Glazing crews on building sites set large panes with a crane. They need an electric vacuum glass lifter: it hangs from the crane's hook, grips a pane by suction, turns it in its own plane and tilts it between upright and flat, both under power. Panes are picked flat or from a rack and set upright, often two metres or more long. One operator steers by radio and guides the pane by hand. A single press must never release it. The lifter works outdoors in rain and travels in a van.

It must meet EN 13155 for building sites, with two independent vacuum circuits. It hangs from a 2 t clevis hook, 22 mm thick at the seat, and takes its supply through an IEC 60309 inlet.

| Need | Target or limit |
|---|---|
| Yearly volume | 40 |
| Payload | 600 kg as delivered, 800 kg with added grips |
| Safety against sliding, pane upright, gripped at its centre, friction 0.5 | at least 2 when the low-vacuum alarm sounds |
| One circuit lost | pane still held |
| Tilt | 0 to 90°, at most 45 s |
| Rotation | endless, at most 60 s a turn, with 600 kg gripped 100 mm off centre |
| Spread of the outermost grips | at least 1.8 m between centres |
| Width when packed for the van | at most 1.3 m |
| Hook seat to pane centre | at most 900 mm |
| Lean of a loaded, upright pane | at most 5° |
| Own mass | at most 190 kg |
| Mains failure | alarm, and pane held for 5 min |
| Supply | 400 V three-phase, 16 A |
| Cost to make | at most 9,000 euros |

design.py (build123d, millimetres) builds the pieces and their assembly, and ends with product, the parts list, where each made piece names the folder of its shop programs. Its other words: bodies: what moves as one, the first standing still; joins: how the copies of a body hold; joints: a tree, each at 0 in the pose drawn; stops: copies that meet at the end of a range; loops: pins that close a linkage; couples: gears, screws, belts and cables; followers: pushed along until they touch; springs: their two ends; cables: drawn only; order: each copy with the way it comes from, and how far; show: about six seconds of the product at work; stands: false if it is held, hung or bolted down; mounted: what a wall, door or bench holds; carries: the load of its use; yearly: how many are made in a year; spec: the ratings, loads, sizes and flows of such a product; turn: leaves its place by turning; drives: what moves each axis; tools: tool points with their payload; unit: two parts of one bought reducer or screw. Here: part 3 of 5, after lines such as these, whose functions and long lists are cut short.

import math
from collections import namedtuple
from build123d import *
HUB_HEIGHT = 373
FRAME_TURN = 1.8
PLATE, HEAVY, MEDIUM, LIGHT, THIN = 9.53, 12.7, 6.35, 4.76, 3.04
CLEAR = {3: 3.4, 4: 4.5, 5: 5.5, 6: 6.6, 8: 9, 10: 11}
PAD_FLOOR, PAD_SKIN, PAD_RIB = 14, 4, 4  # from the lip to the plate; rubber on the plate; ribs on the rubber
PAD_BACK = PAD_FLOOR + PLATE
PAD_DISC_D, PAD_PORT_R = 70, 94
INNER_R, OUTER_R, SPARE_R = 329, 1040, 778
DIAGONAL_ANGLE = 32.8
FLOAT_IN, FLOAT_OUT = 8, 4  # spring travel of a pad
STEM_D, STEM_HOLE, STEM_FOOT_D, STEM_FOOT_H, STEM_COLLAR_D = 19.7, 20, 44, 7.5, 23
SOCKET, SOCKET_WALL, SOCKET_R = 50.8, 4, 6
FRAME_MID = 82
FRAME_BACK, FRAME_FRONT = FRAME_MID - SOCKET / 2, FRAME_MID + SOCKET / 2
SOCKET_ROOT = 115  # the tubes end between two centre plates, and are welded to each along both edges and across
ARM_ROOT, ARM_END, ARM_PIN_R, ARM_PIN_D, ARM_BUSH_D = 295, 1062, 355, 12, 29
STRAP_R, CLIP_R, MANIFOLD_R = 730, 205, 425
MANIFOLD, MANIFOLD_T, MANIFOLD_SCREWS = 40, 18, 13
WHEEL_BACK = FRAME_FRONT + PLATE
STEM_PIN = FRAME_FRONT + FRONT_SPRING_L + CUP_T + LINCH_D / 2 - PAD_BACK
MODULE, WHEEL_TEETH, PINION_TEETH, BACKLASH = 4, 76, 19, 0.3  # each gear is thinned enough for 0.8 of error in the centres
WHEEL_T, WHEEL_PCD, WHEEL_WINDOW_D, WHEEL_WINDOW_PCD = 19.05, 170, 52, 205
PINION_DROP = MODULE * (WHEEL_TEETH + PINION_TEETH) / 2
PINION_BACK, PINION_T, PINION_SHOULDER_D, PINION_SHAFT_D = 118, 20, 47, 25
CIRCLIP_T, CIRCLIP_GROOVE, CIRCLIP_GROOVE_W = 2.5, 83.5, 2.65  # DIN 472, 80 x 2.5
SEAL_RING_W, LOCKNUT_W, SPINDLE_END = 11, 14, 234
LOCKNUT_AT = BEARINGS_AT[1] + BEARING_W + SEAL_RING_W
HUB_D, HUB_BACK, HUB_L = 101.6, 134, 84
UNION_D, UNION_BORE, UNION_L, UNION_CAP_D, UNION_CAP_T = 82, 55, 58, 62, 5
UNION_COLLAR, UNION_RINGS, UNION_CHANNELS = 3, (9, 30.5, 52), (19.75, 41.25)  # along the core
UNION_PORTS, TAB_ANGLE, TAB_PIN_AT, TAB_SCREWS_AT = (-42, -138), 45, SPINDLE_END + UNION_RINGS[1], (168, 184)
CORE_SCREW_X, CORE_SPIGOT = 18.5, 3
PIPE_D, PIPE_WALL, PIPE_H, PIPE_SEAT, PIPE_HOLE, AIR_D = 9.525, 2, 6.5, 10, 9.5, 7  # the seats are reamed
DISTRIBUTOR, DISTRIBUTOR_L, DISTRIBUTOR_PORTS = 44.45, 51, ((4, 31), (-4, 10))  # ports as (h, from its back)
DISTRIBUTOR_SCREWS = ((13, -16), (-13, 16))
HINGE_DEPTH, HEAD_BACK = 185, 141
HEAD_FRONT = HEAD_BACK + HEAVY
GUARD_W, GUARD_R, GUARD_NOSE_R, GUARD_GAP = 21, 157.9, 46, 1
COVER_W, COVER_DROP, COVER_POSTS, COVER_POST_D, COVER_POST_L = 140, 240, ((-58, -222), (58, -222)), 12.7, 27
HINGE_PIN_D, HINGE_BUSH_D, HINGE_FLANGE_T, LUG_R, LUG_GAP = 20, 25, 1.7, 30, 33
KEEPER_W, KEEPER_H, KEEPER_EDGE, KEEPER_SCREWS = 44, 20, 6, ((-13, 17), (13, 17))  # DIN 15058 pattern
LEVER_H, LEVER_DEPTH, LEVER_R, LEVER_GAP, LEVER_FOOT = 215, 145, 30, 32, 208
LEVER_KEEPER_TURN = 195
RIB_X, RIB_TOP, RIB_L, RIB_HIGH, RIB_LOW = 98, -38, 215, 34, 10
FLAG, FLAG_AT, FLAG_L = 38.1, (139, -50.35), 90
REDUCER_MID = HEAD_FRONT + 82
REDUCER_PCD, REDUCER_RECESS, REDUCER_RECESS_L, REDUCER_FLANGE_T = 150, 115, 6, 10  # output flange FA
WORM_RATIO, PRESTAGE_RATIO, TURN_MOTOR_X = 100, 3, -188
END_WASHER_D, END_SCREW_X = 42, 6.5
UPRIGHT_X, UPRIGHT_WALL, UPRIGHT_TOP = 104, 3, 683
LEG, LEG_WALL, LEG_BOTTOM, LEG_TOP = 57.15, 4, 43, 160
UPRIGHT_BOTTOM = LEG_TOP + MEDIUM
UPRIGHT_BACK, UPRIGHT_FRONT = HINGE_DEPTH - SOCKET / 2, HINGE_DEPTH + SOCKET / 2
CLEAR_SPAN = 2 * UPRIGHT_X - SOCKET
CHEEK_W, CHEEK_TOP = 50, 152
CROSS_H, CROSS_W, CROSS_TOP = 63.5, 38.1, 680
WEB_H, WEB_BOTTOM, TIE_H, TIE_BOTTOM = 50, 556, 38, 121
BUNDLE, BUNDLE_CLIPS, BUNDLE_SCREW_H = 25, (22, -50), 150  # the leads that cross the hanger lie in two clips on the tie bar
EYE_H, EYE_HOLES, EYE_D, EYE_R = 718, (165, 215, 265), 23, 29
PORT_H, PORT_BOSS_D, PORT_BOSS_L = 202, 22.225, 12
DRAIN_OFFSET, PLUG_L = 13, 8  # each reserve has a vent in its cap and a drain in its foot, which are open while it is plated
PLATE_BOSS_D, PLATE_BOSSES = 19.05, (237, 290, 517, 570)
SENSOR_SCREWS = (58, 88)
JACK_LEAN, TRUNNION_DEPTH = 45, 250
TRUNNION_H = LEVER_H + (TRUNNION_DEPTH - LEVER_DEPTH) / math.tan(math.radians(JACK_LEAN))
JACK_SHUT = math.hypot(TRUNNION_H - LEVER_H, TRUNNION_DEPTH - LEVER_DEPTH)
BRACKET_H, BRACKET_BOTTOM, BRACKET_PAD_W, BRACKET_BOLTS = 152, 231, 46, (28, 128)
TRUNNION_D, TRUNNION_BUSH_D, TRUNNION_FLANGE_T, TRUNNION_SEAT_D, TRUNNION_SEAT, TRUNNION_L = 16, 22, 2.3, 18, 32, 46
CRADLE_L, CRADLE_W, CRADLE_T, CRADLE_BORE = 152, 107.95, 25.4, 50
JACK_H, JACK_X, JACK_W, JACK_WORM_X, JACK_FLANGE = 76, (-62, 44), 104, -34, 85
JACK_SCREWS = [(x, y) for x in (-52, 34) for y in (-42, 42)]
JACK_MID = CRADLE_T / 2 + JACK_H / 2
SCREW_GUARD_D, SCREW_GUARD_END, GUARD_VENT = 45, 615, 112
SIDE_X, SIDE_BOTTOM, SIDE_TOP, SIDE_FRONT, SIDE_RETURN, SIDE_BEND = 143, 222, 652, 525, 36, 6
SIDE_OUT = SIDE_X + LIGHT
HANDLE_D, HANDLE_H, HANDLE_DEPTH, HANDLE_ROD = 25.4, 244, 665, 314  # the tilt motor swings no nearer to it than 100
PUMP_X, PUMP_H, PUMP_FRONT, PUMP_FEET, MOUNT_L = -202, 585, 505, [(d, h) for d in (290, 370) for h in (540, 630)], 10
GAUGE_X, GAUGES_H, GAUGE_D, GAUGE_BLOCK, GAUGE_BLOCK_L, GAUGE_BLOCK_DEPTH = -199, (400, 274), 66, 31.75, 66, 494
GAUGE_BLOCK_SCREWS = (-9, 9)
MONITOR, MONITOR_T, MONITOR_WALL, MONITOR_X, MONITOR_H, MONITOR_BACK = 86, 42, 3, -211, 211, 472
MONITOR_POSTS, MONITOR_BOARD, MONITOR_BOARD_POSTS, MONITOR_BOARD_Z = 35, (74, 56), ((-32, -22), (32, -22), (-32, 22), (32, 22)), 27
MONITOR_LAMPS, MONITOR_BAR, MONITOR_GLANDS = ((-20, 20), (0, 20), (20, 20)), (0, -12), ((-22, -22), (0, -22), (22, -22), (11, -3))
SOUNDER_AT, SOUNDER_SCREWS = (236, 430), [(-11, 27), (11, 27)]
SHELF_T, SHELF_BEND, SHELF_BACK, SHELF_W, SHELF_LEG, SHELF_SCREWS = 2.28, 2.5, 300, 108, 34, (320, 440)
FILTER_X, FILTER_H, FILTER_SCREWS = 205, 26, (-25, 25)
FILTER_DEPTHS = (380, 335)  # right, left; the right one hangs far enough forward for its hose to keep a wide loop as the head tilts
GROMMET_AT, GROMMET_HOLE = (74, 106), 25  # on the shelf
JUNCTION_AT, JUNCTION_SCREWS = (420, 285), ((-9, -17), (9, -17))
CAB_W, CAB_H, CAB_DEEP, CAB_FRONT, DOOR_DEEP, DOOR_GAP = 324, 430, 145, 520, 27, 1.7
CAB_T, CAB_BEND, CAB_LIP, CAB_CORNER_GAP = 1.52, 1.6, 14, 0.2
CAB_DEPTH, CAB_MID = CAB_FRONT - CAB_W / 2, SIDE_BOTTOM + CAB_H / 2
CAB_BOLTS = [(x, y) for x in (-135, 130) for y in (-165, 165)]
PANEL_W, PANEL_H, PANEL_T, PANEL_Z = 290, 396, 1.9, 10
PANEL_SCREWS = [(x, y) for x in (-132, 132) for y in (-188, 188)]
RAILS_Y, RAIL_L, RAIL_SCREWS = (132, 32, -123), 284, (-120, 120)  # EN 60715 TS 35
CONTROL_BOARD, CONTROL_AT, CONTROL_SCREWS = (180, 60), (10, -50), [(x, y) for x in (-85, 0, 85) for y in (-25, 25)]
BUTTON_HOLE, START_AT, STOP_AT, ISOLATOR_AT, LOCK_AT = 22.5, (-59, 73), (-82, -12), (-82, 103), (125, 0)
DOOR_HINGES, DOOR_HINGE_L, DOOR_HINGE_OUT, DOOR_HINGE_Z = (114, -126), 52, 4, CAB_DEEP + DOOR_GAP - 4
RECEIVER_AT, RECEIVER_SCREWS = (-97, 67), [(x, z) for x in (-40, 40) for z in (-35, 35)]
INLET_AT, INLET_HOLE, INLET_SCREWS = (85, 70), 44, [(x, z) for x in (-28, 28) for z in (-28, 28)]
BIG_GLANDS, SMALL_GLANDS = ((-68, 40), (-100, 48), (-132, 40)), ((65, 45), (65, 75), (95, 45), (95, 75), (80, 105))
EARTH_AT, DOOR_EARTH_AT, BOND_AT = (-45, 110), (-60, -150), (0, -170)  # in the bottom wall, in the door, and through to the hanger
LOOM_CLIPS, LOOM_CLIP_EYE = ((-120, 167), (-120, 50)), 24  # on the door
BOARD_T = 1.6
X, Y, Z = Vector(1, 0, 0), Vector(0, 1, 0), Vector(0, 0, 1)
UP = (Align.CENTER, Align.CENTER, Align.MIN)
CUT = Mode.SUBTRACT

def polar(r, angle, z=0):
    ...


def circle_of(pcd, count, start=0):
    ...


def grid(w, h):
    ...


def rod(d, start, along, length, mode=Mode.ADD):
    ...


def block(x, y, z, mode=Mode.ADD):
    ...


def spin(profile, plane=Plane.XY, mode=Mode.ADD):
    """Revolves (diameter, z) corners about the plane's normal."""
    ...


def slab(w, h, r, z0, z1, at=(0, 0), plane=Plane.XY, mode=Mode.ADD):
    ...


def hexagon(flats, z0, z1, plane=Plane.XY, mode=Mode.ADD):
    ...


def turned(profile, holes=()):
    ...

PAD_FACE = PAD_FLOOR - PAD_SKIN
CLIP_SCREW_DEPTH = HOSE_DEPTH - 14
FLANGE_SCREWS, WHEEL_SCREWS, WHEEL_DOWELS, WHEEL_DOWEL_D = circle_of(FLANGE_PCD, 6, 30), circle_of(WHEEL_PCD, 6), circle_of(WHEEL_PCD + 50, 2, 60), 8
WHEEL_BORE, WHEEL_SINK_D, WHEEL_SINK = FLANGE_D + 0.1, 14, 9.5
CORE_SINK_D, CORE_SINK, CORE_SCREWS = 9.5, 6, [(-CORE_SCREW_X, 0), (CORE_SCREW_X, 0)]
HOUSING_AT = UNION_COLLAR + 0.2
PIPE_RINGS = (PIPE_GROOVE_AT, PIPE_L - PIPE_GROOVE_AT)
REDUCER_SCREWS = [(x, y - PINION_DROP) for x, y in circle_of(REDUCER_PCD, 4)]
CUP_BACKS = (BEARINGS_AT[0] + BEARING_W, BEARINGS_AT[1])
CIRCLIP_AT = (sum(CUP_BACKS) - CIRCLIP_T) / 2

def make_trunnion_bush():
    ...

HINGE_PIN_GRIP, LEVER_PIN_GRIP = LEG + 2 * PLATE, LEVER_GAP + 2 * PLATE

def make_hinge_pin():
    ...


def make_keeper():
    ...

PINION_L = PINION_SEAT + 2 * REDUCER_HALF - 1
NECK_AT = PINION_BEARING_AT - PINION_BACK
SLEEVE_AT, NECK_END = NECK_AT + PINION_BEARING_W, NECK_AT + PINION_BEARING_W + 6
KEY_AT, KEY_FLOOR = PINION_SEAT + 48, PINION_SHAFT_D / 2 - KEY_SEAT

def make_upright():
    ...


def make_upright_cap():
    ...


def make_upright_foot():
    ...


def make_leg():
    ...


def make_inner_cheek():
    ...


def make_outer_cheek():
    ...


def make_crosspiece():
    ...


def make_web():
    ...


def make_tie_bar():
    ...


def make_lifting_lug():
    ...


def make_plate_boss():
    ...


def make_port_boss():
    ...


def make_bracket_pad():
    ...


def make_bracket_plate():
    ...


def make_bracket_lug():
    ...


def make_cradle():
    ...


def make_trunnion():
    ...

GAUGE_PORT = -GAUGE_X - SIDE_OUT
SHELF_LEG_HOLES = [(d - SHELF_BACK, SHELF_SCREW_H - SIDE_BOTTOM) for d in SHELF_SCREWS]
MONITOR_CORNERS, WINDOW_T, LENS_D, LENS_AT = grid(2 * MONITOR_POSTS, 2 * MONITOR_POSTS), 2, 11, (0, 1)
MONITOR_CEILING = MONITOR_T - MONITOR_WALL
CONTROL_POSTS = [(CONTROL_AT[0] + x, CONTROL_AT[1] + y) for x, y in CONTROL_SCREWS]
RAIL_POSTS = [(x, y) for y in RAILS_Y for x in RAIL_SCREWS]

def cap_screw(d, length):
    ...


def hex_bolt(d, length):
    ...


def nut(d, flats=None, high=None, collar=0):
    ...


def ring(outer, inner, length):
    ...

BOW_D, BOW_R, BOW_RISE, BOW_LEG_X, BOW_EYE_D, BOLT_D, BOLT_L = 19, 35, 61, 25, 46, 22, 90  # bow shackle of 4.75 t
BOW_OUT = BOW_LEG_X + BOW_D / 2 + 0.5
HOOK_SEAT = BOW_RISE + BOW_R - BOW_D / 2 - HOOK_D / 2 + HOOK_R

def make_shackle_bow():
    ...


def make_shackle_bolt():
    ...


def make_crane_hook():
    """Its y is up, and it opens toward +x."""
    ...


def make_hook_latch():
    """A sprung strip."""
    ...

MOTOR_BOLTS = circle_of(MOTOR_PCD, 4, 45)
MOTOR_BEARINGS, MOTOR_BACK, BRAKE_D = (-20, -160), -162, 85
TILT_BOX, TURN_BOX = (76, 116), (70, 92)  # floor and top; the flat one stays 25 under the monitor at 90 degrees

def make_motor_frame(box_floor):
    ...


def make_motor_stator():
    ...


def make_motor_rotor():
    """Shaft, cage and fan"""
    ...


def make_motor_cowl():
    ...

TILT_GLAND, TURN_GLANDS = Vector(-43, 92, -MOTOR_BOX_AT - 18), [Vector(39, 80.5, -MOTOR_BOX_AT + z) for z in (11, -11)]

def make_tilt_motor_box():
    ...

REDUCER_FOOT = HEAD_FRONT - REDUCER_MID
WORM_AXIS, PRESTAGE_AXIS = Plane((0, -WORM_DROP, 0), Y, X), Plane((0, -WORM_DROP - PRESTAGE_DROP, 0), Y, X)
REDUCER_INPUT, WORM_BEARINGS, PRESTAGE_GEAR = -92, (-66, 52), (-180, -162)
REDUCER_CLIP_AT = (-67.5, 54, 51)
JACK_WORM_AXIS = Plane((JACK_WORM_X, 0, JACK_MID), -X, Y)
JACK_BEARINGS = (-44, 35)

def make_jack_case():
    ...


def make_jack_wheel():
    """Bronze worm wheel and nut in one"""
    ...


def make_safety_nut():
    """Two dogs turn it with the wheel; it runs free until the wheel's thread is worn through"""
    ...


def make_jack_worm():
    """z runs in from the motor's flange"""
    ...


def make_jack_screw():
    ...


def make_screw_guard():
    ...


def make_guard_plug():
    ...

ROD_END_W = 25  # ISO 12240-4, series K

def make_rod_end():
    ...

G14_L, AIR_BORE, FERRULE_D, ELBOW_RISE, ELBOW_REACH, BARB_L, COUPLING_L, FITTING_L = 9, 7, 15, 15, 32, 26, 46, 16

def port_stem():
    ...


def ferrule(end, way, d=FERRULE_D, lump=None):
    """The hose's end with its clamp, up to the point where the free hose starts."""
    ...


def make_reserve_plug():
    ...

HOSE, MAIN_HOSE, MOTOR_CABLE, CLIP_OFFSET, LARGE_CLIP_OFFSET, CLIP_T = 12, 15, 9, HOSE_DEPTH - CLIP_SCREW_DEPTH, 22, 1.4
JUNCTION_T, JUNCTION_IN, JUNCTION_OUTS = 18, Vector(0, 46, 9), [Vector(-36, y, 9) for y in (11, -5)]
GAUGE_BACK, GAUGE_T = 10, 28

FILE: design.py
def make_gauge_needle():
    with BuildPart() as part:
        with BuildSketch(Plane.XY.offset(0.6)):
            Polygon((-8, -1.6), (24, -0.4), (24, 0.4), (-8, 1.6), align=None)
        extrude(amount=0.6)
        Cylinder(3.5, 1.6, align=UP)
    return part.part


def make_gauge_glass():
    return turned([(0, 0), (60, 0), (60, 1.5), (0, 1.5)])


SWITCH_L = 52


def make_vacuum_switch():
    with BuildPart() as part:
        port_stem()
        slab(28, 28, 4, 6, SWITCH_L - 10)
        rod(13, (0, 0, SWITCH_L - 10), Z, 10)
        rod(3, (0, 0, -G14_L), Z, 18, CUT)
    return part.part


# The pump's origin is the middle of its cover, z toward the operator; it stands on +x.
PUMP_HEAD_L, PUMP_L, PUMP_FOOT_X = 78, 245, -PUMP_X - SIDE_OUT - MOUNT_L
PUMP_BOLTS = [(h - PUMP_H, d - PUMP_FRONT) for d, h in PUMP_FEET]
PUMP_INLET_L, PUMP_INLET, PUMP_GLAND = 30, Vector(-47, -16, -36), Vector(-34, -72, -120)


def make_pump_head():
    with BuildPart() as part:
        spin([(0, 0), (54, 0), (58, -4), (58, -8), (76, -12), (80, -16), (80, -PUMP_HEAD_L), (0, -PUMP_HEAD_L)])
        with Locations((0, 0, -PUMP_HEAD_L)):
            with PolarLocations(38, 14):
                Box(17, 3.2, PUMP_HEAD_L - 7, align=UP)
        for y, w in ((9, 32), (0, 40), (-9, 32)):
            slab(w, 3, 1.2, 0, 1.5, (0, y))
        for p in circle_of(76, 3, 38):
            rod(11, (*p, -16), Z, 11)
        block((-56, -30), (-16, 32), (-50, -22))
        rod(17, PUMP_INLET, -Y, 30, CUT)
        rod(AIR_BORE, PUMP_INLET, Y, 20, CUT)
        rod(6, PUMP_INLET + Y * 16, X, 24, CUT)
        rod(56, (0, 4, -66), Z, 46, CUT)
        rod(13, (0, 0, -PUMP_HEAD_L), Z, 14, CUT)
    return part.part


def make_pump_rotor():
    """Shaft, cage and slotted drum with its carbon vanes"""
    with BuildPart() as part:
        spin([(0, -21), (47, -21), (47, -65), (12, -65), (12, -112), (45, -112), (45, -176), (12, -176), (12, -205), (0, -205)])
        with Locations((0, 0, -43)):
            for angle in (30, 150, 90):
                with Locations(polar(24, angle)):
                    Box(7, 3, 44, rotation=(0, 0, angle))
    return part.part


def make_pump_motor():
    with BuildPart() as part:
        spin([(0, -PUMP_HEAD_L), (84, -PUMP_HEAD_L), (84, -200), (98, -200), (98, 10 - PUMP_L), (84, -PUMP_L), (0, -PUMP_L)])
        with Locations((0, 0, -200)):
            with PolarLocations(45, 22):
                Box(9, 2.4, 112, align=UP)
        for y, z in PUMP_BOLTS:
            block((16, PUMP_FOOT_X), (math.copysign(22, y), y + math.copysign(11, y)), (z - 13, z + 13))
        block((-52, -16), (-56, -30), (-150, -95))
        rod(17, PUMP_GLAND, Y, 18)
        spin([(0, -PUMP_HEAD_L), (12, -PUMP_HEAD_L), (12, -100), (46, -100), (46, -190), (12, -190), (12, -206), (0, -206)], mode=CUT)
        spin([(0, -210), (90, -210), (90, -232), (78, 3 - PUMP_L), (0, 3 - PUMP_L)], mode=CUT)
        for y, z in PUMP_BOLTS:
            rod(6, (PUMP_FOOT_X, y, z), -X, 10, CUT)
    return part.part


def make_pump_regulator():
    return turned([(0, 0), (22, 0), (22, 4), (28, 4), (28, 15), (26, 15), (26, 17), (28, 17), (28, 20), (24, 23), (0, 23)])


def make_pump_silencer():
    return turned([(0, 0), (10, 0), (10, 6), (28, 6), (28, 25), (23, 29), (0, 29)])


def make_pump_inlet():
    with BuildPart() as part:
        hexagon(14, 0, 9)
        rod(11, (0, 0, 9), Z, PUMP_INLET_L - 9)
        ferrule(Z * PUMP_INLET_L, Z)
        Hole(AIR_BORE / 2)
    return part.part


def make_rubber_mount():
    return turned([(0, -8), (6, -8), (6, 0), (20, 0), (18, MOUNT_L / 2), (20, MOUNT_L), (6, MOUNT_L), (6, MOUNT_L + 18), (0, MOUNT_L + 18)])


# ---------------------------------------------------------------- Electrical parts
SENSOR_T, SENSOR_TOP, SENSOR_FACE = 16, 108, 27
SENSOR_END = Vector(12, SENSOR_TOP, SENSOR_T / 2)
PLUNGER_AXIS = Plane((0, 50, SENSOR_T / 2), Y, X)
PLUNGER_D, PLUNGER_TIP, PLUNGER_TRAVEL = 8, HINGE_DEPTH - HEAD_FRONT, 2  # it switches half way in, with as much again to spare


def make_limit_switch():
    """Its plunger points along +x and forces the contact open; its slots set the angle at which it switches."""
    with BuildPart() as part:
        block((-8, SENSOR_FACE), (40, SENSOR_TOP - 8), (0, SENSOR_T))
        chamfer(part.edges().filter_by(Axis.Y), 1.5)
        rod(9, SENSOR_END, -Y, 8)
        for h in SENSOR_SCREWS:
            slab(CLEAR[4] + 5, CLEAR[4], 2.2, 0, SENSOR_T, (0, h), mode=CUT)
        back, front = 17 - PLUNGER_TRAVEL, 19 + PLUNGER_TRAVEL
        spin([(0, back), (10.2, back), (10.2, front), (PLUNGER_D + 0.1, front), (PLUNGER_D + 0.1, SENSOR_FACE), (0, SENSOR_FACE)], PLUNGER_AXIS, CUT)
    return part.part


def make_limit_plunger():
    """Half way in."""
    return turned([(0, 17), (10, 17), (10, 19), (PLUNGER_D, 19), (PLUNGER_D, PLUNGER_TIP - 1), (PLUNGER_D - 3, PLUNGER_TIP), (0, PLUNGER_TIP)])


SOUNDER_FOOT, SOUNDER_END, HORN_AXIS = 3.5, Vector(26, 8, 30), Plane((0, -20, 30), X, -Y)


def make_sounder():
    """It hangs by the flange at its top, and its horn points down."""
    with BuildPart() as part:
        with BuildSketch():
            with Locations((0, 8)):
                RectangleRounded(36, 50, 4)
        extrude(amount=SOUNDER_FOOT)
        slab(36, 40, 3, 0, 46)
        chamfer(part.edges().group_by(Axis.Z)[-1], 2)
        rod(10, SOUNDER_END, -X, 9)
        with Locations(*SOUNDER_SCREWS):
            Hole(CLEAR[4] / 2)
    return part.part


def make_sounder_horn():
    return turned([(0, 0), (18, 0), (18, 14), (26, 30), (44, 46), (44, 48), (41, 48), (23, 31), (15, 14), (15, 3), (0, 3)])


def panel_head(profile, plate_outline=None):
    with BuildPart() as part:
        spin([(0, -12), (22, -12), (22, 0), *profile])
        if plate_outline:
            block(*plate_outline)
    return part.part


def make_start_bezel():
    with BuildPart() as part:
        spin([(0, -12), (22, -12), (22, 0), (30, 0), (30, 8), (28, 10), (24, 10), (24, 8), (26, 8), (26, 5), (0, 5)])
        block((-15, 15), (0, 34), (0, 2))
    return part.part


def make_start_cap():
    return turned([(0, 5), (26, 5), (26, 8), (24, 8), (24, 11), (22, 12), (0, 12)])


def make_stop_button():
    return panel_head([(29, 0), (29, 10), (20, 10), (20, 18), (39, 18), (40, 26), (36, 33), (20, 36), (0, 36)])


def make_isolator_handle():
    return panel_head([(36, 0), (36, 6), (22, 8), (22, 24), (0, 24)], ((-20, 20), (-5, 5), (8, 36)))


def panel_body(w, h, deep):
    """Screws on to a 22 mm head from behind the panel."""
    with BuildPart() as part:
        rod(30, (0, 0, 0), Z, 12)
        slab(w, h, 2, 12, deep)
        rod(22, (0, 0, 0), Z, 12, CUT)
    return part.part


def make_contact_block():
    return panel_body(30, 40, 44)


def make_isolator_body():
    return panel_body(46, 46, 52)


LOCK_CAM_Z = -(DOOR_DEEP + DOOR_GAP + CAB_T)


def make_lock_barrel():
    with BuildPart() as part:
        spin([(12, -22), (22, -22), (22, 0), (28, 0), (27, 4), (18, 4), (18, -2), (12, -2)])
    return part.part


def make_lock_spindle():
    with BuildPart() as part:
        spin([(0, LOCK_CAM_Z), (17, LOCK_CAM_Z), (17, -22), (11.8, -22), (11.8, -2), (17, -2), (17, 0), (0, 0)])
        block((-4, 4), (-4, 4), (0, 4))
        block((-4, 4), (-4, 4), (LOCK_CAM_Z - 2.8, LOCK_CAM_Z))
        rod(5, (0, 0, LOCK_CAM_Z - 3), Z, 9, CUT)
    return part.part


def make_lock_tongue():
    with BuildPart() as part:
        slab(41, 16, 5, -3, 0, (11.5, 0))
        Box(8.1, 8.1, 8, mode=CUT)
        with BuildSketch(Plane.YZ.offset(12)):  # ramps, which draw the door on to its gasket
            Polygon((3, 0), (8, -1.8), (8, 0), align=None)
            mirror(about=Plane.YZ)
        extrude(amount=20, mode=CUT)
    return part.part


def make_loom_clip():
    """Self-adhesive, with its eye along x"""
    with BuildPart() as part:
        slab(22, 22, 2, 0, 2)
        block((-3, 3), (-2.5, 2.5), (2, LOOM_CLIP_EYE))
        rod(9, (-3, 0, LOOM_CLIP_EYE), X, 6)
        rod(6.2, (-3, 0, LOOM_CLIP_EYE), X, 6, CUT)
    return part.part


DOOR_PIN_D = 4


def hinge_leaf(hand):
    """A weld-on butt hinge along y: the leaf lies toward hand * z, on the wall at +x. The door's knuckle is caught between the cabinet's two."""
    half, middle = DOOR_HINGE_L / 2, DOOR_HINGE_L / 4
    with BuildPart() as part:
        block((DOOR_HINGE_OUT - 2.5, DOOR_HINGE_OUT), (-half, half), (hand * 4.2, 22 if hand > 0 else -11))
        for start, end in [(0.2 - middle, middle - 0.2)] if hand > 0 else [(-half, -middle), (middle, half)]:
            block((DOOR_HINGE_OUT - 2.5, DOOR_HINGE_OUT - 0.4), (start, end), (0, hand * 5))
            rod(7.6, (0, start, 0), Y, end - start)
        rod(DOOR_PIN_D + 0.1 * (hand > 0), (0, -half, 0), Y, DOOR_HINGE_L, CUT)
    return part.part


RECEIVER, RECEIVER_H, RECEIVER_LID = (120, 126), 42, 15
ROOF_SEAL_T, ROOF_RECESS, RECEIVER_SEAL, INLET_SEAL = 2, 1.6, (100, 90), (66, 66)  # a gasket is squeezed by a fifth into a recess in each foot, round the screws too


def roof_gasket(size, screws, hole):
    with BuildPart() as part:
        slab(*size, 4, 0, ROOF_SEAL_T)
        Hole(hole / 2)
        with Locations(*screws):
            Hole(2)
    return part.part


def make_receiver_case():
    with BuildPart() as part:
        slab(*RECEIVER, 8, 0, RECEIVER_H)
        slab(RECEIVER[0] - 6, RECEIVER[1] - 6, 5, 9, RECEIVER_H, mode=CUT)
        slab(*RECEIVER_SEAL, 4, 0, ROOF_RECESS, mode=CUT)
        block((-45, 45), (-48, -14), (9, 22))
        block((-45, 45), (14, 48), (9, 14))
        for p in RECEIVER_SCREWS:
            rod(4, (*p, 0), Z, 8, CUT)
        Hole(5)
    return part.part


def make_receiver_lid():
    with BuildPart() as part:
        slab(*RECEIVER, 8, 0, RECEIVER_LID)
        fillet(part.edges().group_by(Axis.Z)[-1], 5)
        slab(RECEIVER[0] - 6, RECEIVER[1] - 6, 5, 0, RECEIVER_LID - 4, mode=CUT)
    return part.part


INLET_MOUTH = Plane((0, 0, 60), X, Vector(0, -1, 0).rotate(Axis.X, 10))


def make_mains_inlet():
    """IEC 60309, 16 A, five pins; its mouth looks sideways and down, so that no water stands in it"""
    with BuildPart() as part:
        slab(72, 72, 6, 0, 9)
        slab(66, 62, 8, 9, 92)
        chamfer(part.edges().group_by(Axis.Z)[-1], 6)
        spin([(0, 20), (62, 20), (62, 68), (57, 68), (57, 38), (0, 38)], INLET_MOUTH)
        with Locations(INLET_MOUTH.offset(38).location):
            with PolarLocations(13.3, 5, 90):
                Cylinder(2.5, 26, align=UP)
        slab(*INLET_SEAL, 4, 0, ROOF_RECESS, mode=CUT)
        slab(54, 48, 4, 12, 82, mode=CUT)
        rod(INLET_HOLE - 6, (0, 0, 0), Z, 12, CUT)
        for p in INLET_SCREWS:
            rod(4, (*p, 0), Z, 8, CUT)
    return part.part


def make_grommet():
    return turned([(20, -2), (28, -2), (28, 0), (GROMMET_HOLE, 0), (GROMMET_HOLE, SHELF_T), (31, SHELF_T), (31, SHELF_T + 2), (20, SHELF_T + 2)])


LUG_END = Vector(22, 0, 2.5)


def make_earth_lug():
    with BuildPart() as part:
        slab(20, 10, 4.9, 0, 0.8, (5, 0))
        rod(5, LUG_END, -X, 11)
        Hole(5.3 / 2)
    return part.part


def make_din_rail():
    with BuildPart() as part:
        with BuildSketch(Plane.YZ):
            Polygon((-17.5, 7.5), (-17.5, 6.5), (-13.5, 6.5), (-13.5, 0), (13.5, 0), (13.5, 6.5), (17.5, 6.5), (17.5, 7.5), (12.5, 7.5), (12.5, 1), (-12.5, 1), (-12.5, 7.5), align=None)
        extrude(amount=RAIL_L / 2, both=True)
        with Locations(*[(x, 0) for x in RAIL_SCREWS]):
            Hole(CLEAR[4] / 2)
    return part.part


def rail_device(w, h, deep, poles):
    """Two catches snap over the rail's lips; terminals top and bottom"""
    with BuildPart() as part:
        block((-w / 2, w / 2), (-h / 2, h / 2), (4.5, 0.72 * deep))
        block((-w / 2, w / 2), (-0.25 * h, 0.25 * h), (0.72 * deep, deep))
        block((-w, w), (-16.9, 16.9), (0, 7.5), CUT)
        for y in (-19.8, 19.8):
            block((-w, w), (y - 0.9, y + 0.9), (0, 20), CUT)
        block((-w, w), (-17.5, -14), (7.5, 20), CUT)
        block((-w, w), (14, 17.5), (7.5, 20), CUT)
        block((-w, w), (-17.5, 17.5), (6.5, 7.5), CUT)
        with Locations((0, 0, 0.72 * deep)):
            with GridLocations(w / poles, 0.76 * h, poles, 2):
                Hole(min(2.6, 0.35 * w / poles), 5)
    return part.part


# name: width, height, depth, poles, rail, places along it
RAIL_DEVICES = {"Fuse holder": (53, 80, 66, 3, 0, (110,)), "Phase monitor": (22, 80, 72, 3, 0, (70,)), "Motor protector": (45, 89, 82, 3, 0, (-106, -59, -12)), "Power supply": (40, 89, 96, 4, 0, (35,)),
                "Contactor": (45, 58, 64, 4, 1, (-116, -69.5, -23, 23.5, 70, 116.5)), "Terminal strip": (124, 50, 50, 24, 2, (-76,)), "Earth terminals": (25, 50, 50, 4, 2, (1,)), "Alarm battery": (100, 80, 76, 2, 2, (80,))}


# ---------------------------------------------------------------- Where everything goes
FRONT = Pos(0, 0, HUB_HEIGHT) * Rot(90, 0, 0)

FRAME = FRONT * Rot(0, 0, -FRAME_TURN)
FLIP = Rot(180, 0, 0)
HANDS = (1, -1)  # right, left


def on(origin, z=Z, x=None, base=FRONT):
    return base * Plane(origin, x_dir=x, z_dir=z).location


def side(x, h, d):
    """For a plate on edge: its x toward the operator, its y up, its thickness toward the left."""
    return on((x, h, d), -X, Z)


def both_sides(inner, thickness, h, d):
    return [side(inner + thickness, h, d), side(-inner, h, d)]


def spoke(angle, r):
    return on((r, 0, FRAME_MID), X, Y, FRAME * Rot(0, 0, angle))


def cabinet_wall(wall, u, z, inside=False):
    out, along, half = (X, Y, CAB_W / 2) if "x" in wall else (Y, X, CAB_H / 2)
    out = out * int(wall[0] + "1")
    return on(out * (half - CAB_T * inside) + along * u + Z * z, -out if inside else out, X if "y" in wall else Z, CABINET)


DIAGONALS, SIDES = (DIAGONAL_ANGLE, 180 - DIAGONAL_ANGLE, 180 + DIAGONAL_ANGLE, -DIAGONAL_ANGLE), (0, 180)
PAD_SEATS = [*[(angle, INNER_R) for angle in DIAGONALS], *[(angle, OUTER_R) for angle in SIDES]]
PAD_PORTS, PAD_ELBOWS, PAD_RINGS = (-14, 213, 177, 12, -71, 223), (25, 172, 205, -55, -60, 220), (40, 100, 120, 50, 70, 20)  # how each port, elbow and ring pin is turned
PADS = [FRAME * Pos(polar(r, angle)) for angle, r in PAD_SEATS]
STEMS = [pad * Pos(0, 0, PAD_BACK) * Rot(0, 0, turn) for pad, turn in zip(PADS, PAD_RINGS)]
ARM_PINS = [on((ARM_PIN_R, -SOCKET / 2, FRAME_MID), -Y, -X, FRAME * Rot(0, 0, angle)) for angle in SIDES]
BLUE_MANIFOLDS = [FRAME * Rot(0, 0, angle) * Pos(MANIFOLD_R, 0, FRAME_FRONT + MANIFOLD_T) for angle in SIDES]
PALE_MANIFOLDS = [place * FLIP for place in BLUE_MANIFOLDS]
CLIPS = [on((CLIP_R, hand * SOCKET / 2, CLIP_SCREW_DEPTH), Y * hand, Z, FRAME * Rot(0, 0, angle)) for angle in SIDES for hand in HANDS]
SPINDLE, CORE_AT, WHEEL = FRAME * Pos(0, 0, FRAME_FRONT), FRAME * Pos(0, 0, SPINDLE_END), FRAME * Pos(0, 0, WHEEL_BACK)
DISTRIBUTOR_AT = SPINDLE * Pos(0, 0, -DISTRIBUTOR_L)
PIPES = [SPINDLE * Pos(0, hand * PIPE_H, 0.5 - PIPE_SEAT) for hand in HANDS]
BEARING_SEATS = [Pos(0, 0, CUP_BACKS[0]) * FLIP, Pos(0, 0, CUP_BACKS[1])]
TAB = FRONT * Rot(0, 0, TAB_ANGLE)
HINGE_PINS = [on((hand * (UPRIGHT_X + HINGE_PIN_GRIP / 2), 0, HINGE_DEPTH), X * hand, Z * -hand) for hand in HANDS]
LEVER_PIN = side(-LEVER_PIN_GRIP / 2, LEVER_H, LEVER_DEPTH) * Rot(0, 0, LEVER_KEEPER_TURN)
FLAG_CLIP = on((*FLAG_AT, HEAD_FRONT + FLAG_L), Z, -Y)
REDUCER = FRONT * Pos(0, -PINION_DROP, REDUCER_MID)
CABLE_CLIP = on(REDUCER_CLIP_AT, Z, -X, REDUCER)
TIE_BAR_CLIPS = [on((x, BUNDLE_SCREW_H, HINGE_DEPTH + CHEEK_W / 2 + MEDIUM), Z, Y) for x in BUNDLE_CLIPS]
PINION_TURN = Rot(0, 0, 90 - 180 / PINION_TEETH + FRAME_TURN * WHEEL_TEETH / PINION_TEETH)
PINION = FRONT * Pos(0, -PINION_DROP, PINION_BACK) * PINION_TURN
TURN_MOTOR = REDUCER * PRESTAGE_AXIS.offset(TURN_MOTOR_X).location
JACK = FRONT * Pos(0, TRUNNION_H, TRUNNION_DEPTH) * Rot(-JACK_LEAN, 0, 0)
TILT_MOTOR = JACK * JACK_WORM_AXIS.offset(-JACK_FLANGE).location
BRACKETS = [FRONT * Pos(hand * UPRIGHT_X, BRACKET_BOTTOM + BRACKET_H / 2, UPRIGHT_FRONT) for hand in HANDS]
SHACKLE = FRONT * Pos(0, EYE_H + (EYE_D - BOLT_D) / 2, EYE_HOLES[1])
HOOK = on((0, HOOK_SEAT + 0.3, 0), -X, Z, SHACKLE)
PUMP = FRONT * Pos(PUMP_X, PUMP_H, PUMP_FRONT)
GAUGE_BLOCKS = [on((-SIDE_OUT, h, GAUGE_BLOCK_DEPTH), -X, Y * hand) for h, hand in zip(GAUGES_H, (-1, 1))]
GAUGES = [FRONT * Pos(GAUGE_X, h, GAUGE_BLOCK_DEPTH + GAUGE_BLOCK / 2) for h in GAUGES_H]
VALVES = [on((hand * UPRIGHT_X, PORT_H, UPRIGHT_FRONT + PORT_BOSS_L), Z, X * hand) for hand in HANDS]
FILTERS = [on((hand * FILTER_X, SIDE_BOTTOM, d), Y, X * hand) for hand, d in zip(HANDS, FILTER_DEPTHS)]
JUNCTION = side(-SIDE_OUT, JUNCTION_AT[1], JUNCTION_AT[0])
SOUNDER = side(-SIDE_OUT, SOUNDER_AT[1], SOUNDER_AT[0])
SHELF = on((-SIDE_OUT, SIDE_BOTTOM, SHELF_BACK), Y, -X)
MONITOR_AT = FRONT * Pos(MONITOR_X, MONITOR_H, MONITOR_BACK + THIN)
SENSOR_OUT = UPRIGHT_X + HINGE_PIN_GRIP / 2 + SENSOR_T
SENSORS = [side(SENSOR_OUT, 0, HINGE_DEPTH), on((-SENSOR_OUT, 0, HINGE_DEPTH), X, -Z)]  # flat, upright
CABINET = on((SIDE_OUT, CAB_MID, CAB_DEPTH), X, -Z)
DOOR = CABINET * Pos(0, 0, CAB_DEEP + DOOR_GAP + DOOR_DEEP)
DOOR_AXIS = [CABINET * Pos(-CAB_W / 2 - DOOR_HINGE_OUT, y, DOOR_HINGE_Z) for y in DOOR_HINGES]
LOCK = DOOR * Pos(*LOCK_AT)
PANEL = CABINET * Pos(0, 0, PANEL_Z + PANEL_T)
EARTHS = [cabinet_wall("-y", *EARTH_AT, True), DOOR * Pos(*DOOR_EARTH_AT, -CAB_T) * Rot(0, 180, 0)]
BOND = CABINET * Pos(*BOND_AT, CAB_T) * Rot(0, 0, -90)
CONTROL_Z = 8 - PANEL_T


def motor_places(name, place):
    return {f"{name} motor frame": [place], f"{name} stator": [place], f"{name} rotor": [place], f"{name} motor cowl": [place], f"{name} terminal box": [place],
            f"{name} motor bearing": [place * Pos(0, 0, z) for z in MOTOR_BEARINGS], f"{name} motor bolt": [place * Pos(*p, -10) * FLIP for p in MOTOR_BOLTS]}


def port_places(way, x):
    return [on(way * MANIFOLD / 2 + Z * MANIFOLD_T / 2, way, x, place) for place in BLUE_MANIFOLDS + PALE_MANIFOLDS]


PLACES = {
    # Hanger
    "Upright": [on((UPRIGHT_X, UPRIGHT_BOTTOM, HINGE_DEPTH), Y, Z), on((-UPRIGHT_X, UPRIGHT_BOTTOM, HINGE_DEPTH), Y, -X)],
    "Upright cap": [on((hand * UPRIGHT_X, UPRIGHT_TOP, HINGE_DEPTH), Y, X) for hand in HANDS],
    "Upright foot": [on((hand * UPRIGHT_X, LEG_TOP, HINGE_DEPTH), Y, X) for hand in HANDS],
    "Reserve plug": [on((hand * UPRIGHT_X, h, HINGE_DEPTH + d), way) for h, d, way in ((UPRIGHT_TOP + MEDIUM, 0, Y), (LEG_TOP, DRAIN_OFFSET, -Y)) for hand in HANDS],
    "Leg": [on((hand * UPRIGHT_X, LEG_BOTTOM, HINGE_DEPTH), Y, X) for hand in HANDS],
    "Inner cheek": both_sides(UPRIGHT_X - LEG / 2 - PLATE, PLATE, 0, HINGE_DEPTH),
    "Outer cheek": both_sides(UPRIGHT_X + LEG / 2, PLATE, 0, HINGE_DEPTH),
    "Crosspiece": [side(CLEAR_SPAN / 2, CROSS_TOP - CROSS_H / 2, HINGE_DEPTH)],
    "Web": [on((0, WEB_BOTTOM, UPRIGHT_BACK + SOCKET_R + 1), Z, X)],
    "Tie bar": [on((0, TIE_BOTTOM, HINGE_DEPTH + CHEEK_W / 2), Z, X)],
    "Lifting lug": [side(HEAVY / 2, CROSS_TOP, HINGE_DEPTH)],
    "Plate boss": [on((hand * (UPRIGHT_X + SOCKET / 2), h, HINGE_DEPTH), X * hand) for hand in HANDS for h in PLATE_BOSSES],
    "Port boss": [on(Vector(hand * UPRIGHT_X, PORT_H, HINGE_DEPTH) + way * SOCKET / 2, way) for hand in HANDS for way in (Z, X * hand)],
    "Bracket pad": BRACKETS,
    "Shackle bow": [SHACKLE * Pos(0, 0.3, 0)],
    "Shackle bolt": [on((BOW_OUT, 0, 0), X, Z, SHACKLE)],
    "Shackle nut": [on((-BOW_OUT, 0, 0), -X, Z, SHACKLE)],
    "Crane hook": [HOOK],
    "Hook latch": [HOOK],
    "Hinge pin": HINGE_PINS,
    "Keeper": [*HINGE_PINS, LEVER_PIN],
    "Keeper screw": [pin * Pos(*p, LIGHT) for pin in (*HINGE_PINS, LEVER_PIN) for p in KEEPER_SCREWS],
    "Limit switch": SENSORS,
    "Limit plunger": [place * PLUNGER_AXIS.offset(out).location for place, out in zip(SENSORS, (PLUNGER_TRAVEL, 0))],
    "Limit switch screw": [on((hand * SENSOR_OUT, h, HINGE_DEPTH), X * hand) for hand in HANDS for h in SENSOR_SCREWS],
    # Tilt drive
    "Bracket plate": [place * Pos(0, 0, PLATE) for place in BRACKETS],
    "Bracket lug": both_sides(CLEAR_SPAN / 2, PLATE, TRUNNION_H, TRUNNION_DEPTH),
    "Bracket washer": [place * Pos(*p, PLATE + MEDIUM) for place in BRACKETS for p in grid(*BRACKET_BOLTS)],
    "Bracket bolt": [place * Pos(*p, PLATE + MEDIUM + 1.6) for place in BRACKETS for p in grid(*BRACKET_BOLTS)],
    "Trunnion bush": [on((hand * CLEAR_SPAN / 2, 0, 0), X * hand, base=JACK) for hand in HANDS],
    "Trunnion": [on((hand * (CRADLE_L / 2 - TRUNNION_SEAT), 0, 0), X * hand, base=JACK) for hand in HANDS],
    "Cradle": [JACK],
    "Jack screw bolt": [JACK * Pos(*p, -CRADLE_T / 2) * FLIP for p in JACK_SCREWS],
    "Jack case": [JACK],
    "Jack wheel": [JACK * Pos(0, 0, JACK_MID)],
    "Safety nut": [JACK * Pos(0, 0, JACK_MID)],
    "Jack thrust bearing": [JACK * Pos(0, 0, JACK_MID + z) for z in (-28, 16)],
    "Jack worm": [TILT_MOTOR],
    "Jack worm bearing": [JACK * JACK_WORM_AXIS.offset(z).location for z in JACK_BEARINGS],
    "Jack screw": [JACK],
    "Screw guard": [JACK],
    "Guard plug": [JACK * Pos(0, 0, SCREW_GUARD_END)],
    "Rod end": [JACK * Pos(0, 0, -JACK_SHUT)],
    **motor_places("Tilt", TILT_MOTOR),
    "Tilt motor gland": [on(TILT_GLAND, -X, base=TILT_MOTOR)],
    "Tilt brake": [TILT_MOTOR * Pos(0, 0, MOTOR_BACK - 21)],
    # Tilt head
    "Head plate": [FRONT * Pos(0, 0, HEAD_BACK)],
    "Hub": [FRONT * Pos(0, 0, HUB_BACK)],
    "Hinge lug": [*both_sides(UPRIGHT_X - LUG_GAP / 2 - PLATE, PLATE, 0, HINGE_DEPTH), *both_sides(UPRIGHT_X + LUG_GAP / 2, PLATE, 0, HINGE_DEPTH)],
    "Hinge bush": [on((hand * (UPRIGHT_X + out * (LUG_GAP / 2 + PLATE)), 0, HINGE_DEPTH), X * (-hand * out)) for out in (-1, 1) for hand in HANDS],
    "Lever": both_sides(LEVER_GAP / 2, PLATE, LEVER_H, LEVER_DEPTH),
    "Lever pin": [LEVER_PIN],
    "Rod end washer": [on((hand * (ROD_END_W / 2 + 0.2), LEVER_H, LEVER_DEPTH), X * hand) for hand in HANDS],
    "Rib": both_sides(RIB_X, PLATE, RIB_TOP, HEAD_FRONT),
    "Gear guard": [FRONT * Pos(0, 0, HEAD_BACK - GUARD_W)],
    "Guard cover": [FRONT * Pos(0, 0, HEAD_BACK - COVER_POST_L - THIN)],
    "Cover post": [FRONT * Pos(*p, HEAD_BACK - COVER_POST_L) for p in COVER_POSTS],
    "Cover screw": [FRONT * Pos(*p, HEAD_BACK - COVER_POST_L - THIN) * FLIP for p in COVER_POSTS],
    "Flag block": [FRONT * Pos(*FLAG_AT, HEAD_FRONT)],
    "Large hose clip": [FLAG_CLIP],
    "Cable clip": [CABLE_CLIP],
    "Bundle clip": TIE_BAR_CLIPS,
    "Large clip screw": [clip * Pos(0, 0, CLIP_T) for clip in (FLAG_CLIP, CABLE_CLIP, *TIE_BAR_CLIPS)],
    # The ties stand far enough apart for hose and cable to take the whole tilt between them
    "Cable tie": [on(at, along, Vector(beside).cross(Vector(along))) for at, along, beside in (((-144, -80, 246), (5, -2, 1), (1, 3, 2)), ((-227, 62, 386), (-1, -6, 0), (4, 0, -1)))],
    "Hub clip": [FRONT * Pos(0, 0, CIRCLIP_AT)],
    "Cup ring": [FRONT * Pos(0, 0, d) for d in (CUP_BACKS[0], CIRCLIP_AT + CIRCLIP_T)],
    "Bearing cup": [FRONT * seat for seat in BEARING_SEATS],
    "Hub seal": [FRONT * Pos(0, 0, HUB_BACK + 1), FRONT * Pos(0, 0, HUB_BACK + HUB_L - 1) * FLIP],
    "Union housing": [FRONT * Pos(0, 0, SPINDLE_END + HOUSING_AT)],
    "Union barb": [on(polar(UNION_D / 2, angle, SPINDLE_END + z), polar(1, angle)) for angle, z in zip(UNION_PORTS, UNION_CHANNELS)],
    "Torque pin": [on((UNION_D / 2 - 8, 0, TAB_PIN_AT), X, base=TAB)],
    "Torque tab": [on((HUB_D / 2, 0, TAB_SCREWS_AT[0]), X, Z, TAB)],
    "Tab screw": [on((HUB_D / 2 + THIN, 0, d), X, base=TAB) for d in TAB_SCREWS_AT],
    # Rotation drive
    "Pilot ring": [REDUCER * Pos(0, 0, REDUCER_FOOT)],
    "Reducer case": [REDUCER],
    "Reducer bolt": [FRONT * Pos(*REDUCER_SCREWS[k], HEAD_FRONT + REDUCER_FLANGE_T) for k in (0, 2, 3)],
    "Reducer screw": [FRONT * Pos(*REDUCER_SCREWS[1], HEAD_FRONT + REDUCER_FLANGE_T)],  # under the hub only a long key has room
    "Pre-stage case": [REDUCER],
    "Reducer wheel": [REDUCER * PINION_TURN],
    "Reducer bearing": [REDUCER * Pos(0, 0, z) for z in (-41, 25)],
    "Reducer seal": [REDUCER * Pos(0, 0, -53), REDUCER * Pos(0, 0, 52) * FLIP],
    "Reducer worm": [REDUCER * WORM_AXIS.location],
    "Worm bearing": [REDUCER * WORM_AXIS.offset(z).location for z in (*WORM_BEARINGS, -154)],
    "Pre-stage pinion": [TURN_MOTOR],
    **motor_places("Turn", TURN_MOTOR),
    "Turn brake": [TURN_MOTOR * Pos(0, 0, MOTOR_BACK - 21)],
    "Pinion shaft": [PINION],
    "Pinion bearing": [PINION * Pos(0, 0, NECK_AT)],
    "Pinion sleeve": [PINION * Pos(0, 0, SLEEVE_AT)],
    "Key": [on((0, KEY_FLOOR, KEY_AT), Y, Z, PINION)],
    "End washer": [PINION * Pos(0, 0, PINION_L + 1)],
    "End screw": [PINION * Pos(x, 0, PINION_L + 1 + LIGHT) for x in (-END_SCREW_X, END_SCREW_X)],
    # Pad frame
    "Front plate": [SPINDLE],
    "Back plate": [FRAME * Pos(0, 0, FRAME_BACK - MEDIUM)],
    "Diagonal socket": [spoke(angle, SOCKET_ROOT) for angle in DIAGONALS],
    "Side socket": [spoke(angle, SOCKET_ROOT) for angle in SIDES],
    "Spindle": [SPINDLE],
    "Spindle screw": [SPINDLE * Pos(*p) * FLIP for p in FLANGE_SCREWS],
    "Wheel": [WHEEL],
    "Wheel screw": [WHEEL * Pos(*p, WHEEL_T - WHEEL_SINK) for p in WHEEL_SCREWS],
    "Wheel dowel": [SPINDLE * Pos(*p) for p in WHEEL_DOWELS],
    "Bearing cone": [FRAME * seat for seat in BEARING_SEATS],
    "Seal ring": [FRAME * Pos(0, 0, LOCKNUT_AT - SEAL_RING_W)],
    "Locknut": [FRAME * Pos(0, 0, LOCKNUT_AT)],
    "Union core": [CORE_AT],
    "Core screw": [CORE_AT * Pos(x, 0, UNION_L - CORE_SINK) for x in (-CORE_SCREW_X, CORE_SCREW_X)],
    "Union O-ring": [CORE_AT * Pos(0, 0, z) for z in UNION_RINGS],
    "Union cap": [CORE_AT * Pos(0, 0, UNION_L)],
    "Cap screw": [CORE_AT * Pos(0, 0, UNION_L + UNION_CAP_T)],
    "Air pipe": PIPES,
    "Pipe O-ring": [pipe * Pos(0, 0, z) for pipe in PIPES for z in PIPE_RINGS],
    "Distributor": [DISTRIBUTOR_AT],
    "Distributor screw": [DISTRIBUTOR_AT * Pos(*p) * FLIP for p in DISTRIBUTOR_SCREWS],
    "Distributor barb": [on((hand * DISTRIBUTOR / 2, h, z), X * hand, Y, DISTRIBUTOR_AT) for h, z in DISTRIBUTOR_PORTS for hand in HANDS],
    "Blue manifold": BLUE_MANIFOLDS,
    "Plain manifold": PALE_MANIFOLDS,
    "Manifold screw": [place * Pos(*p, MANIFOLD_T) for place in BLUE_MANIFOLDS for p in grid(2 * MANIFOLD_SCREWS, 2 * MANIFOLD_SCREWS)],
    "Blue feed elbow": port_places(-X, Y)[:2],
    "Plain feed elbow": port_places(-X, Y)[2:],
    "Coupling": port_places(X, Y)[::3],
    "Spare coupling": port_places(X, Y)[1:3],
    "Blue elbow coupling": port_places(Y, X)[:2],
    "Brass elbow coupling": port_places(Y, X)[2:],
    "Hose clip": CLIPS,
    "Clip screw": [clip * Pos(0, 0, CLIP_T) for clip in CLIPS],
    "Arm": [spoke(angle, ARM_ROOT) for angle in SIDES],
    "Arm bush": [FRAME * Pos(polar(r, angle, FRAME_BACK)) for angle in SIDES for r in (SPARE_R, OUTER_R)],
    "Arm pin": ARM_PINS,
    "Arm pin bail": ARM_PINS,
    "Strap": [on((hand * STRAP_R, 0, FRAME_MID), X, Y, FRAME) for hand in HANDS],
    # Pads
    "Pad plate": [pad * Rot(0, 0, turn) * Pos(0, 0, PAD_FLOOR) for pad, turn in zip(PADS, PAD_PORTS)],
    "Pad seal": [pad * Rot(0, 0, turn) for pad, turn in zip(PADS, PAD_PORTS)],
    "Pad disc": [pad * Pos(0, 0, PAD_FACE - PAD_RIB) for pad in PADS],
    "Pad screw": [pad * Pos(0, 0, PAD_FLOOR) * FLIP for pad in PADS],
    "Pad elbow": [pad * Pos(polar(PAD_PORT_R, port, PAD_BACK)) * Rot(0, 0, turn) for pad, port, turn in zip(PADS, PAD_PORTS, PAD_ELBOWS)],
    "Pad stem": STEMS,
    "Back spring": [pad * Pos(0, 0, PAD_BACK + STEM_FOOT_H) for pad in PADS],
    "Front spring": [pad * Pos(0, 0, FRAME_FRONT) for pad in PADS],
    "Spring cup": [pad * Pos(0, 0, FRAME_FRONT + FLOAT_OUT) for pad in PADS],
    "Linch pin": [stem * Pos(0, 0, STEM_PIN) for stem in STEMS],
    "Linch ring": [stem * Pos(0, 0, STEM_PIN) for stem in STEMS],
    # Side plates and vacuum plant
    "Right plate": [side(SIDE_OUT, SIDE_BOTTOM, HINGE_DEPTH)],
    "Left plate": [side(-SIDE_OUT, SIDE_BOTTOM, HINGE_DEPTH)],
    "Plate bolt": [on((hand * SIDE_OUT, h, HINGE_DEPTH), X * hand) for hand in HANDS for h in PLATE_BOSSES],
    "Handle": [on((0, HANDLE_H, HANDLE_DEPTH), X)],
    "Handle plug": [on((hand * SIDE_X, HANDLE_H, HANDLE_DEPTH), X * -hand) for hand in HANDS],
    "Handle rod": [on((HANDLE_ROD / 2, HANDLE_H, HANDLE_DEPTH), X)],
    "Handle nut": [on((hand * SIDE_OUT, HANDLE_H, HANDLE_DEPTH), X * hand) for hand in HANDS],
    "Pump head": [PUMP],
    "Pump motor": [PUMP],
    "Pump rotor": [PUMP],
    "Pump regulator": [on((-56, 14, -36), -X, base=PUMP)],
    "Pump silencer": [on((-44, 32, -36), Y, base=PUMP)],
    "Pump inlet": [on(PUMP_INLET, -Y, Z, PUMP)],
    "Rubber mount": [on((-SIDE_OUT - MOUNT_L, h, d), X) for d, h in PUMP_FEET],
    "Mount nut": [on((-SIDE_X, h, d), X) for d, h in PUMP_FEET],
    "Junction": [JUNCTION],
    "Junction screw": [JUNCTION * Pos(*p, JUNCTION_T) for p in JUNCTION_SCREWS],
    "Sounder": [SOUNDER],
    "Sounder horn": [SOUNDER * Pos(HORN_AXIS.origin) * Rot(90, 0, 0)],
    "Sounder screw": [SOUNDER * Pos(*p, SOUNDER_FOOT) for p in SOUNDER_SCREWS],
    "Check valve": [on((hand * (UPRIGHT_X + SOCKET / 2 + PORT_BOSS_L), PORT_H, HINGE_DEPTH), X * hand, Z) for hand in HANDS],
    "Valve body": VALVES,
    "Valve coil": VALVES,
    "Filter": FILTERS,
    "Filter screw": [place * Pos(x, 0, t) for place, t in zip(FILTERS, (CAB_T, SHELF_T)) for x in FILTER_SCREWS],
    "Gauge block": GAUGE_BLOCKS,
    "Gauge block screw": [place * Pos(x, 0, -LIGHT) * FLIP for place in GAUGE_BLOCKS for x in GAUGE_BLOCK_SCREWS],
    "Tube fitting": [on((GAUGE_BLOCK / 2, 0, GAUGE_PORT), X, base=place) for place in GAUGE_BLOCKS],
    "Gauge case": GAUGES,
    "Gauge dial": [place * Pos(0, 0, GAUGE_BACK + GAUGE_T - 7) for place in GAUGES],
    "Gauge needle": [place * Pos(0, 0, GAUGE_BACK + GAUGE_T - 5.8) * Rot(0, 0, -45) for place in GAUGES],
    "Gauge glass": [place * Pos(0, 0, GAUGE_BACK + GAUGE_T - 2.5) for place in GAUGES],
    "Vacuum switch": [place * Pos(0, 0, -GAUGE_BLOCK) * FLIP for place in GAUGES],
    "Shelf": [SHELF],
    "Shelf screw": [on((SHELF_T, *p), X, base=SHELF) for p in SHELF_LEG_HOLES],
    "Grommet": [SHELF * Pos(*GROMMET_AT)],
    "Monitor case": [MONITOR_AT],
    "Monitor back": [MONITOR_AT * Pos(0, 0, -THIN)],
    "Monitor window": [MONITOR_AT * Pos(0, 0, MONITOR_CEILING - WINDOW_T)],
    "Alarm lens": [MONITOR_AT * Pos(*LENS_AT, MONITOR_CEILING - WINDOW_T)],
    "Monitor board": [MONITOR_AT * Pos(0, 0, MONITOR_BOARD_Z)],
    "Monitor board screw": [MONITOR_AT * Pos(*p, MONITOR_BOARD_Z) * FLIP for p in MONITOR_BOARD_POSTS],
    "Monitor screw": [MONITOR_AT * Pos(x, y, -THIN - SHELF_T * (y > 0)) * FLIP for x, y in MONITOR_CORNERS],
    # Cabinet
    "Cabinet": [CABINET],
    "Sill": [CABINET * Pos(0, hand * (CAB_H - CAB_LIP - CAB_T) / 2, z) for z in (CAB_DEEP - CAB_T, CAB_DEEP + DOOR_GAP) for hand in HANDS],
    "Cabinet screw": [CABINET * Pos(*p, CAB_T) for p in CAB_BOLTS],
    "Cabinet nut": [CABINET * Pos(*p, -LIGHT) * FLIP for p in CAB_BOLTS],
    "Panel standoff": [CABINET * Pos(*p) for p in PANEL_SCREWS],
    "Gasket": [CABINET * Pos(0, 0, CAB_DEEP)],
    "Hinge pin leaf": DOOR_AXIS,
    "Hinge eye leaf": DOOR_AXIS,
    "Door hinge pin": [on((0, -25, 0), Y, base=place) for place in DOOR_AXIS],
    "Door": [DOOR * FLIP],
    "Lock barrel": [LOCK],
    "Lock nut": [LOCK * Pos(0, 0, -CAB_T) * FLIP],
    "Lock spindle": [LOCK],
    "Lock tongue": [LOCK * Pos(0, 0, LOCK_CAM_Z)],
    "Tongue screw": [LOCK * Pos(0, 0, LOCK_CAM_Z - 3) * FLIP],
    "Loom clip": [DOOR * Pos(*p, -CAB_T) * FLIP for p in LOOM_CLIPS],
    "Stop button": [DOOR * Pos(*STOP_AT)],
    "Isolator handle": [DOOR * Pos(*ISOLATOR_AT)],
    "Isolator body": [DOOR * Pos(*ISOLATOR_AT, -CAB_T) * FLIP],
    "Start bezel": [cabinet_wall("-x", *START_AT)],
    "Start cap": [cabinet_wall("-x", *START_AT)],
    "Contact block": [cabinet_wall("-x", *START_AT, True), DOOR * Pos(*STOP_AT, -CAB_T) * FLIP],
    "Receiver case": [cabinet_wall("+y", *RECEIVER_AT)],
    "Receiver lid": [cabinet_wall("+y", *RECEIVER_AT) * Pos(0, 0, RECEIVER_H)],
    "Receiver gasket": [cabinet_wall("+y", *RECEIVER_AT)],
    "Mains inlet": [cabinet_wall("+y", *INLET_AT)],
    "Inlet gasket": [cabinet_wall("+y", *INLET_AT)],
    "Roof screw": [cabinet_wall("+y", at[0] + x, at[1] + z, True) for at, screws in ((RECEIVER_AT, RECEIVER_SCREWS), (INLET_AT, INLET_SCREWS)) for x, z in screws],
    "Large gland": [cabinet_wall("-y", *p) for p in BIG_GLANDS],
    "Large gland nut": [cabinet_wall("-y", *p, True) for p in BIG_GLANDS],
    "Small gland": [*[cabinet_wall("-y", *p) for p in SMALL_GLANDS], *[MONITOR_AT * Pos(*p, -THIN) * FLIP for p in MONITOR_GLANDS]],
    "Small gland nut": [*[cabinet_wall("-y", *p, True) for p in SMALL_GLANDS], *[MONITOR_AT * Pos(*p) for p in MONITOR_GLANDS]],
    "Earth stud": [place * Pos(0, 0, -CAB_T) for place in EARTHS],
    "Earth lug": [*EARTHS, BOND],
    "Bond screw": [BOND * Pos(0, 0, 0.8)],
    "Bond nut": [BOND * Pos(0, 0, -CAB_T - LIGHT) * FLIP],
    "Earth nut": [place * Pos(0, 0, 0.8) for place in EARTHS],
    "Panel": [CABINET * Pos(0, 0, PANEL_Z)],
    "Panel screw": [PANEL * Pos(*p) for p in PANEL_SCREWS],
    "DIN rail": [PANEL * Pos(0, y) for y in RAILS_Y],
    "Rail nut": [PANEL * Pos(*p, -PANEL_T) * FLIP for p in RAIL_POSTS],
    "Rail screw": [PANEL * Pos(*p, 1) for p in RAIL_POSTS],
    **{name: [PANEL * Pos(x, RAILS_Y[rail]) for x in along] for name, (*_, rail, along) in RAIL_DEVICES.items()},
    "Board standoff": [PANEL * Pos(*p, -PANEL_T) for p in CONTROL_POSTS],
    "Control board": [PANEL * Pos(*CONTROL_AT, CONTROL_Z)],
    "Control board screw": [PANEL * Pos(*p, CONTROL_Z + BOARD_T) for p in CONTROL_POSTS],
}


def placed(name, shape):
    return [place * shape for place in PLACES[name]]


if __name__ == "__main__":
    assembly = Compound(children=[
        *placed("Upright", make_upright()),  # Upright
        *placed("Upright cap", make_upright_cap()),  # Upright cap
        *placed("Upright foot", make_upright_foot()),  # Upright foot
        *placed("Reserve plug", make_reserve_plug()),  # Reserve plug
        *placed("Leg", make_leg()),  # Leg
        *placed("Inner cheek", make_inner_cheek()),  # Inner cheek
        *placed("Outer cheek", make_outer_cheek()),  # Outer cheek
        *placed("Crosspiece", make_crosspiece()),  # Crosspiece
        *placed("Web", make_web()),  # Web
        *placed("Tie bar", make_tie_bar()),  # Tie bar
        *placed("Lifting lug", make_lifting_lug()),  # Lifting lug
        *placed("Plate boss", make_plate_boss()),  # Plate boss
        *placed("Port boss", make_port_boss()),  # Port boss
        *placed("Bracket pad", make_bracket_pad()),  # Bracket pad
        *placed("Shackle bow", make_shackle_bow()),  # Shackle bow
        *placed("Shackle bolt", make_shackle_bolt()),  # Shackle bolt
        *placed("Shackle nut", nut(BOLT_D, 32, 17)),  # Shackle nut
        *placed("Crane hook", make_crane_hook()),  # Crane hook
        *placed("Hook latch", make_hook_latch()),  # Hook latch
        *placed("Hinge pin", make_hinge_pin()),  # Hinge pin
        *placed("Keeper", make_keeper()),  # Keeper
        *placed("Keeper screw", hex_bolt(6, 12)),  # Keeper screw
        *placed("Limit switch", make_limit_switch()),  # Limit switch
        *placed("Limit plunger", make_limit_plunger()),  # Limit plunger
        *placed("Limit switch screw", cap_screw(4, 25)),  # Limit switch screw
        *placed("Bracket plate", make_bracket_plate()),  # Bracket plate

        *placed("Bracket lug", make_bracket_lug()),  # Bracket lug
        *placed("Bracket washer", ring(16, 8.4, 1.6)),  # Bracket washer
        *placed("Bracket bolt", cap_screw(8, 16)),  # Bracket bolt
        *placed("Trunnion bush", make_trunnion_bush()),  # Trunnion bush
        *placed("Trunnion", make_trunnion()),  # Trunnion
        *placed("Cradle", make_cradle()),  # Cradle
        *placed("Jack screw bolt", cap_screw(8, 40)),  # Jack screw bolt
        *placed("Jack case", make_jack_case()),  # Jack case
        *placed("Jack wheel", make_jack_wheel()),  # Jack wheel
        *placed("Safety nut", make_safety_nut()),  # Safety nut
        *placed("Jack thrust bearing", ring(52, 35, 12)),  # Jack thrust bearing
        *placed("Jack worm", make_jack_worm()),  # Jack worm
        *placed("Jack worm bearing", ring(32, 15, 9)),  # Jack worm bearing
        *placed("Jack screw", make_jack_screw()),  # Jack screw
        *placed("Screw guard", make_screw_guard()),  # Screw guard
        *placed("Guard plug", make_guard_plug()),  # Guard plug
        *placed("Rod end", make_rod_end()),  # Rod end
        *placed("Tilt motor frame", make_motor_frame(TILT_BOX[0])),  # Tilt motor frame
        *placed("Tilt stator", make_motor_stator()),  # Tilt stator
        *placed("Tilt rotor", make_motor_rotor()),  # Tilt rotor
        *placed("Tilt motor cowl", make_motor_cowl()),  # Tilt motor cowl
        *placed("Tilt terminal box", make_tilt_motor_box()),  # Tilt terminal box
        *placed("Tilt motor bearing", ring(35, 15, 11)),  # Tilt motor bearing
        *placed("Tilt motor bolt", hex_bolt(8, 20)),  # Tilt motor bolt
        *placed("Turn motor frame", make_motor_frame(TURN_BOX[0])),  # Turn motor frame
        *placed("Turn stator", make_motor_stator()),  # Turn stator
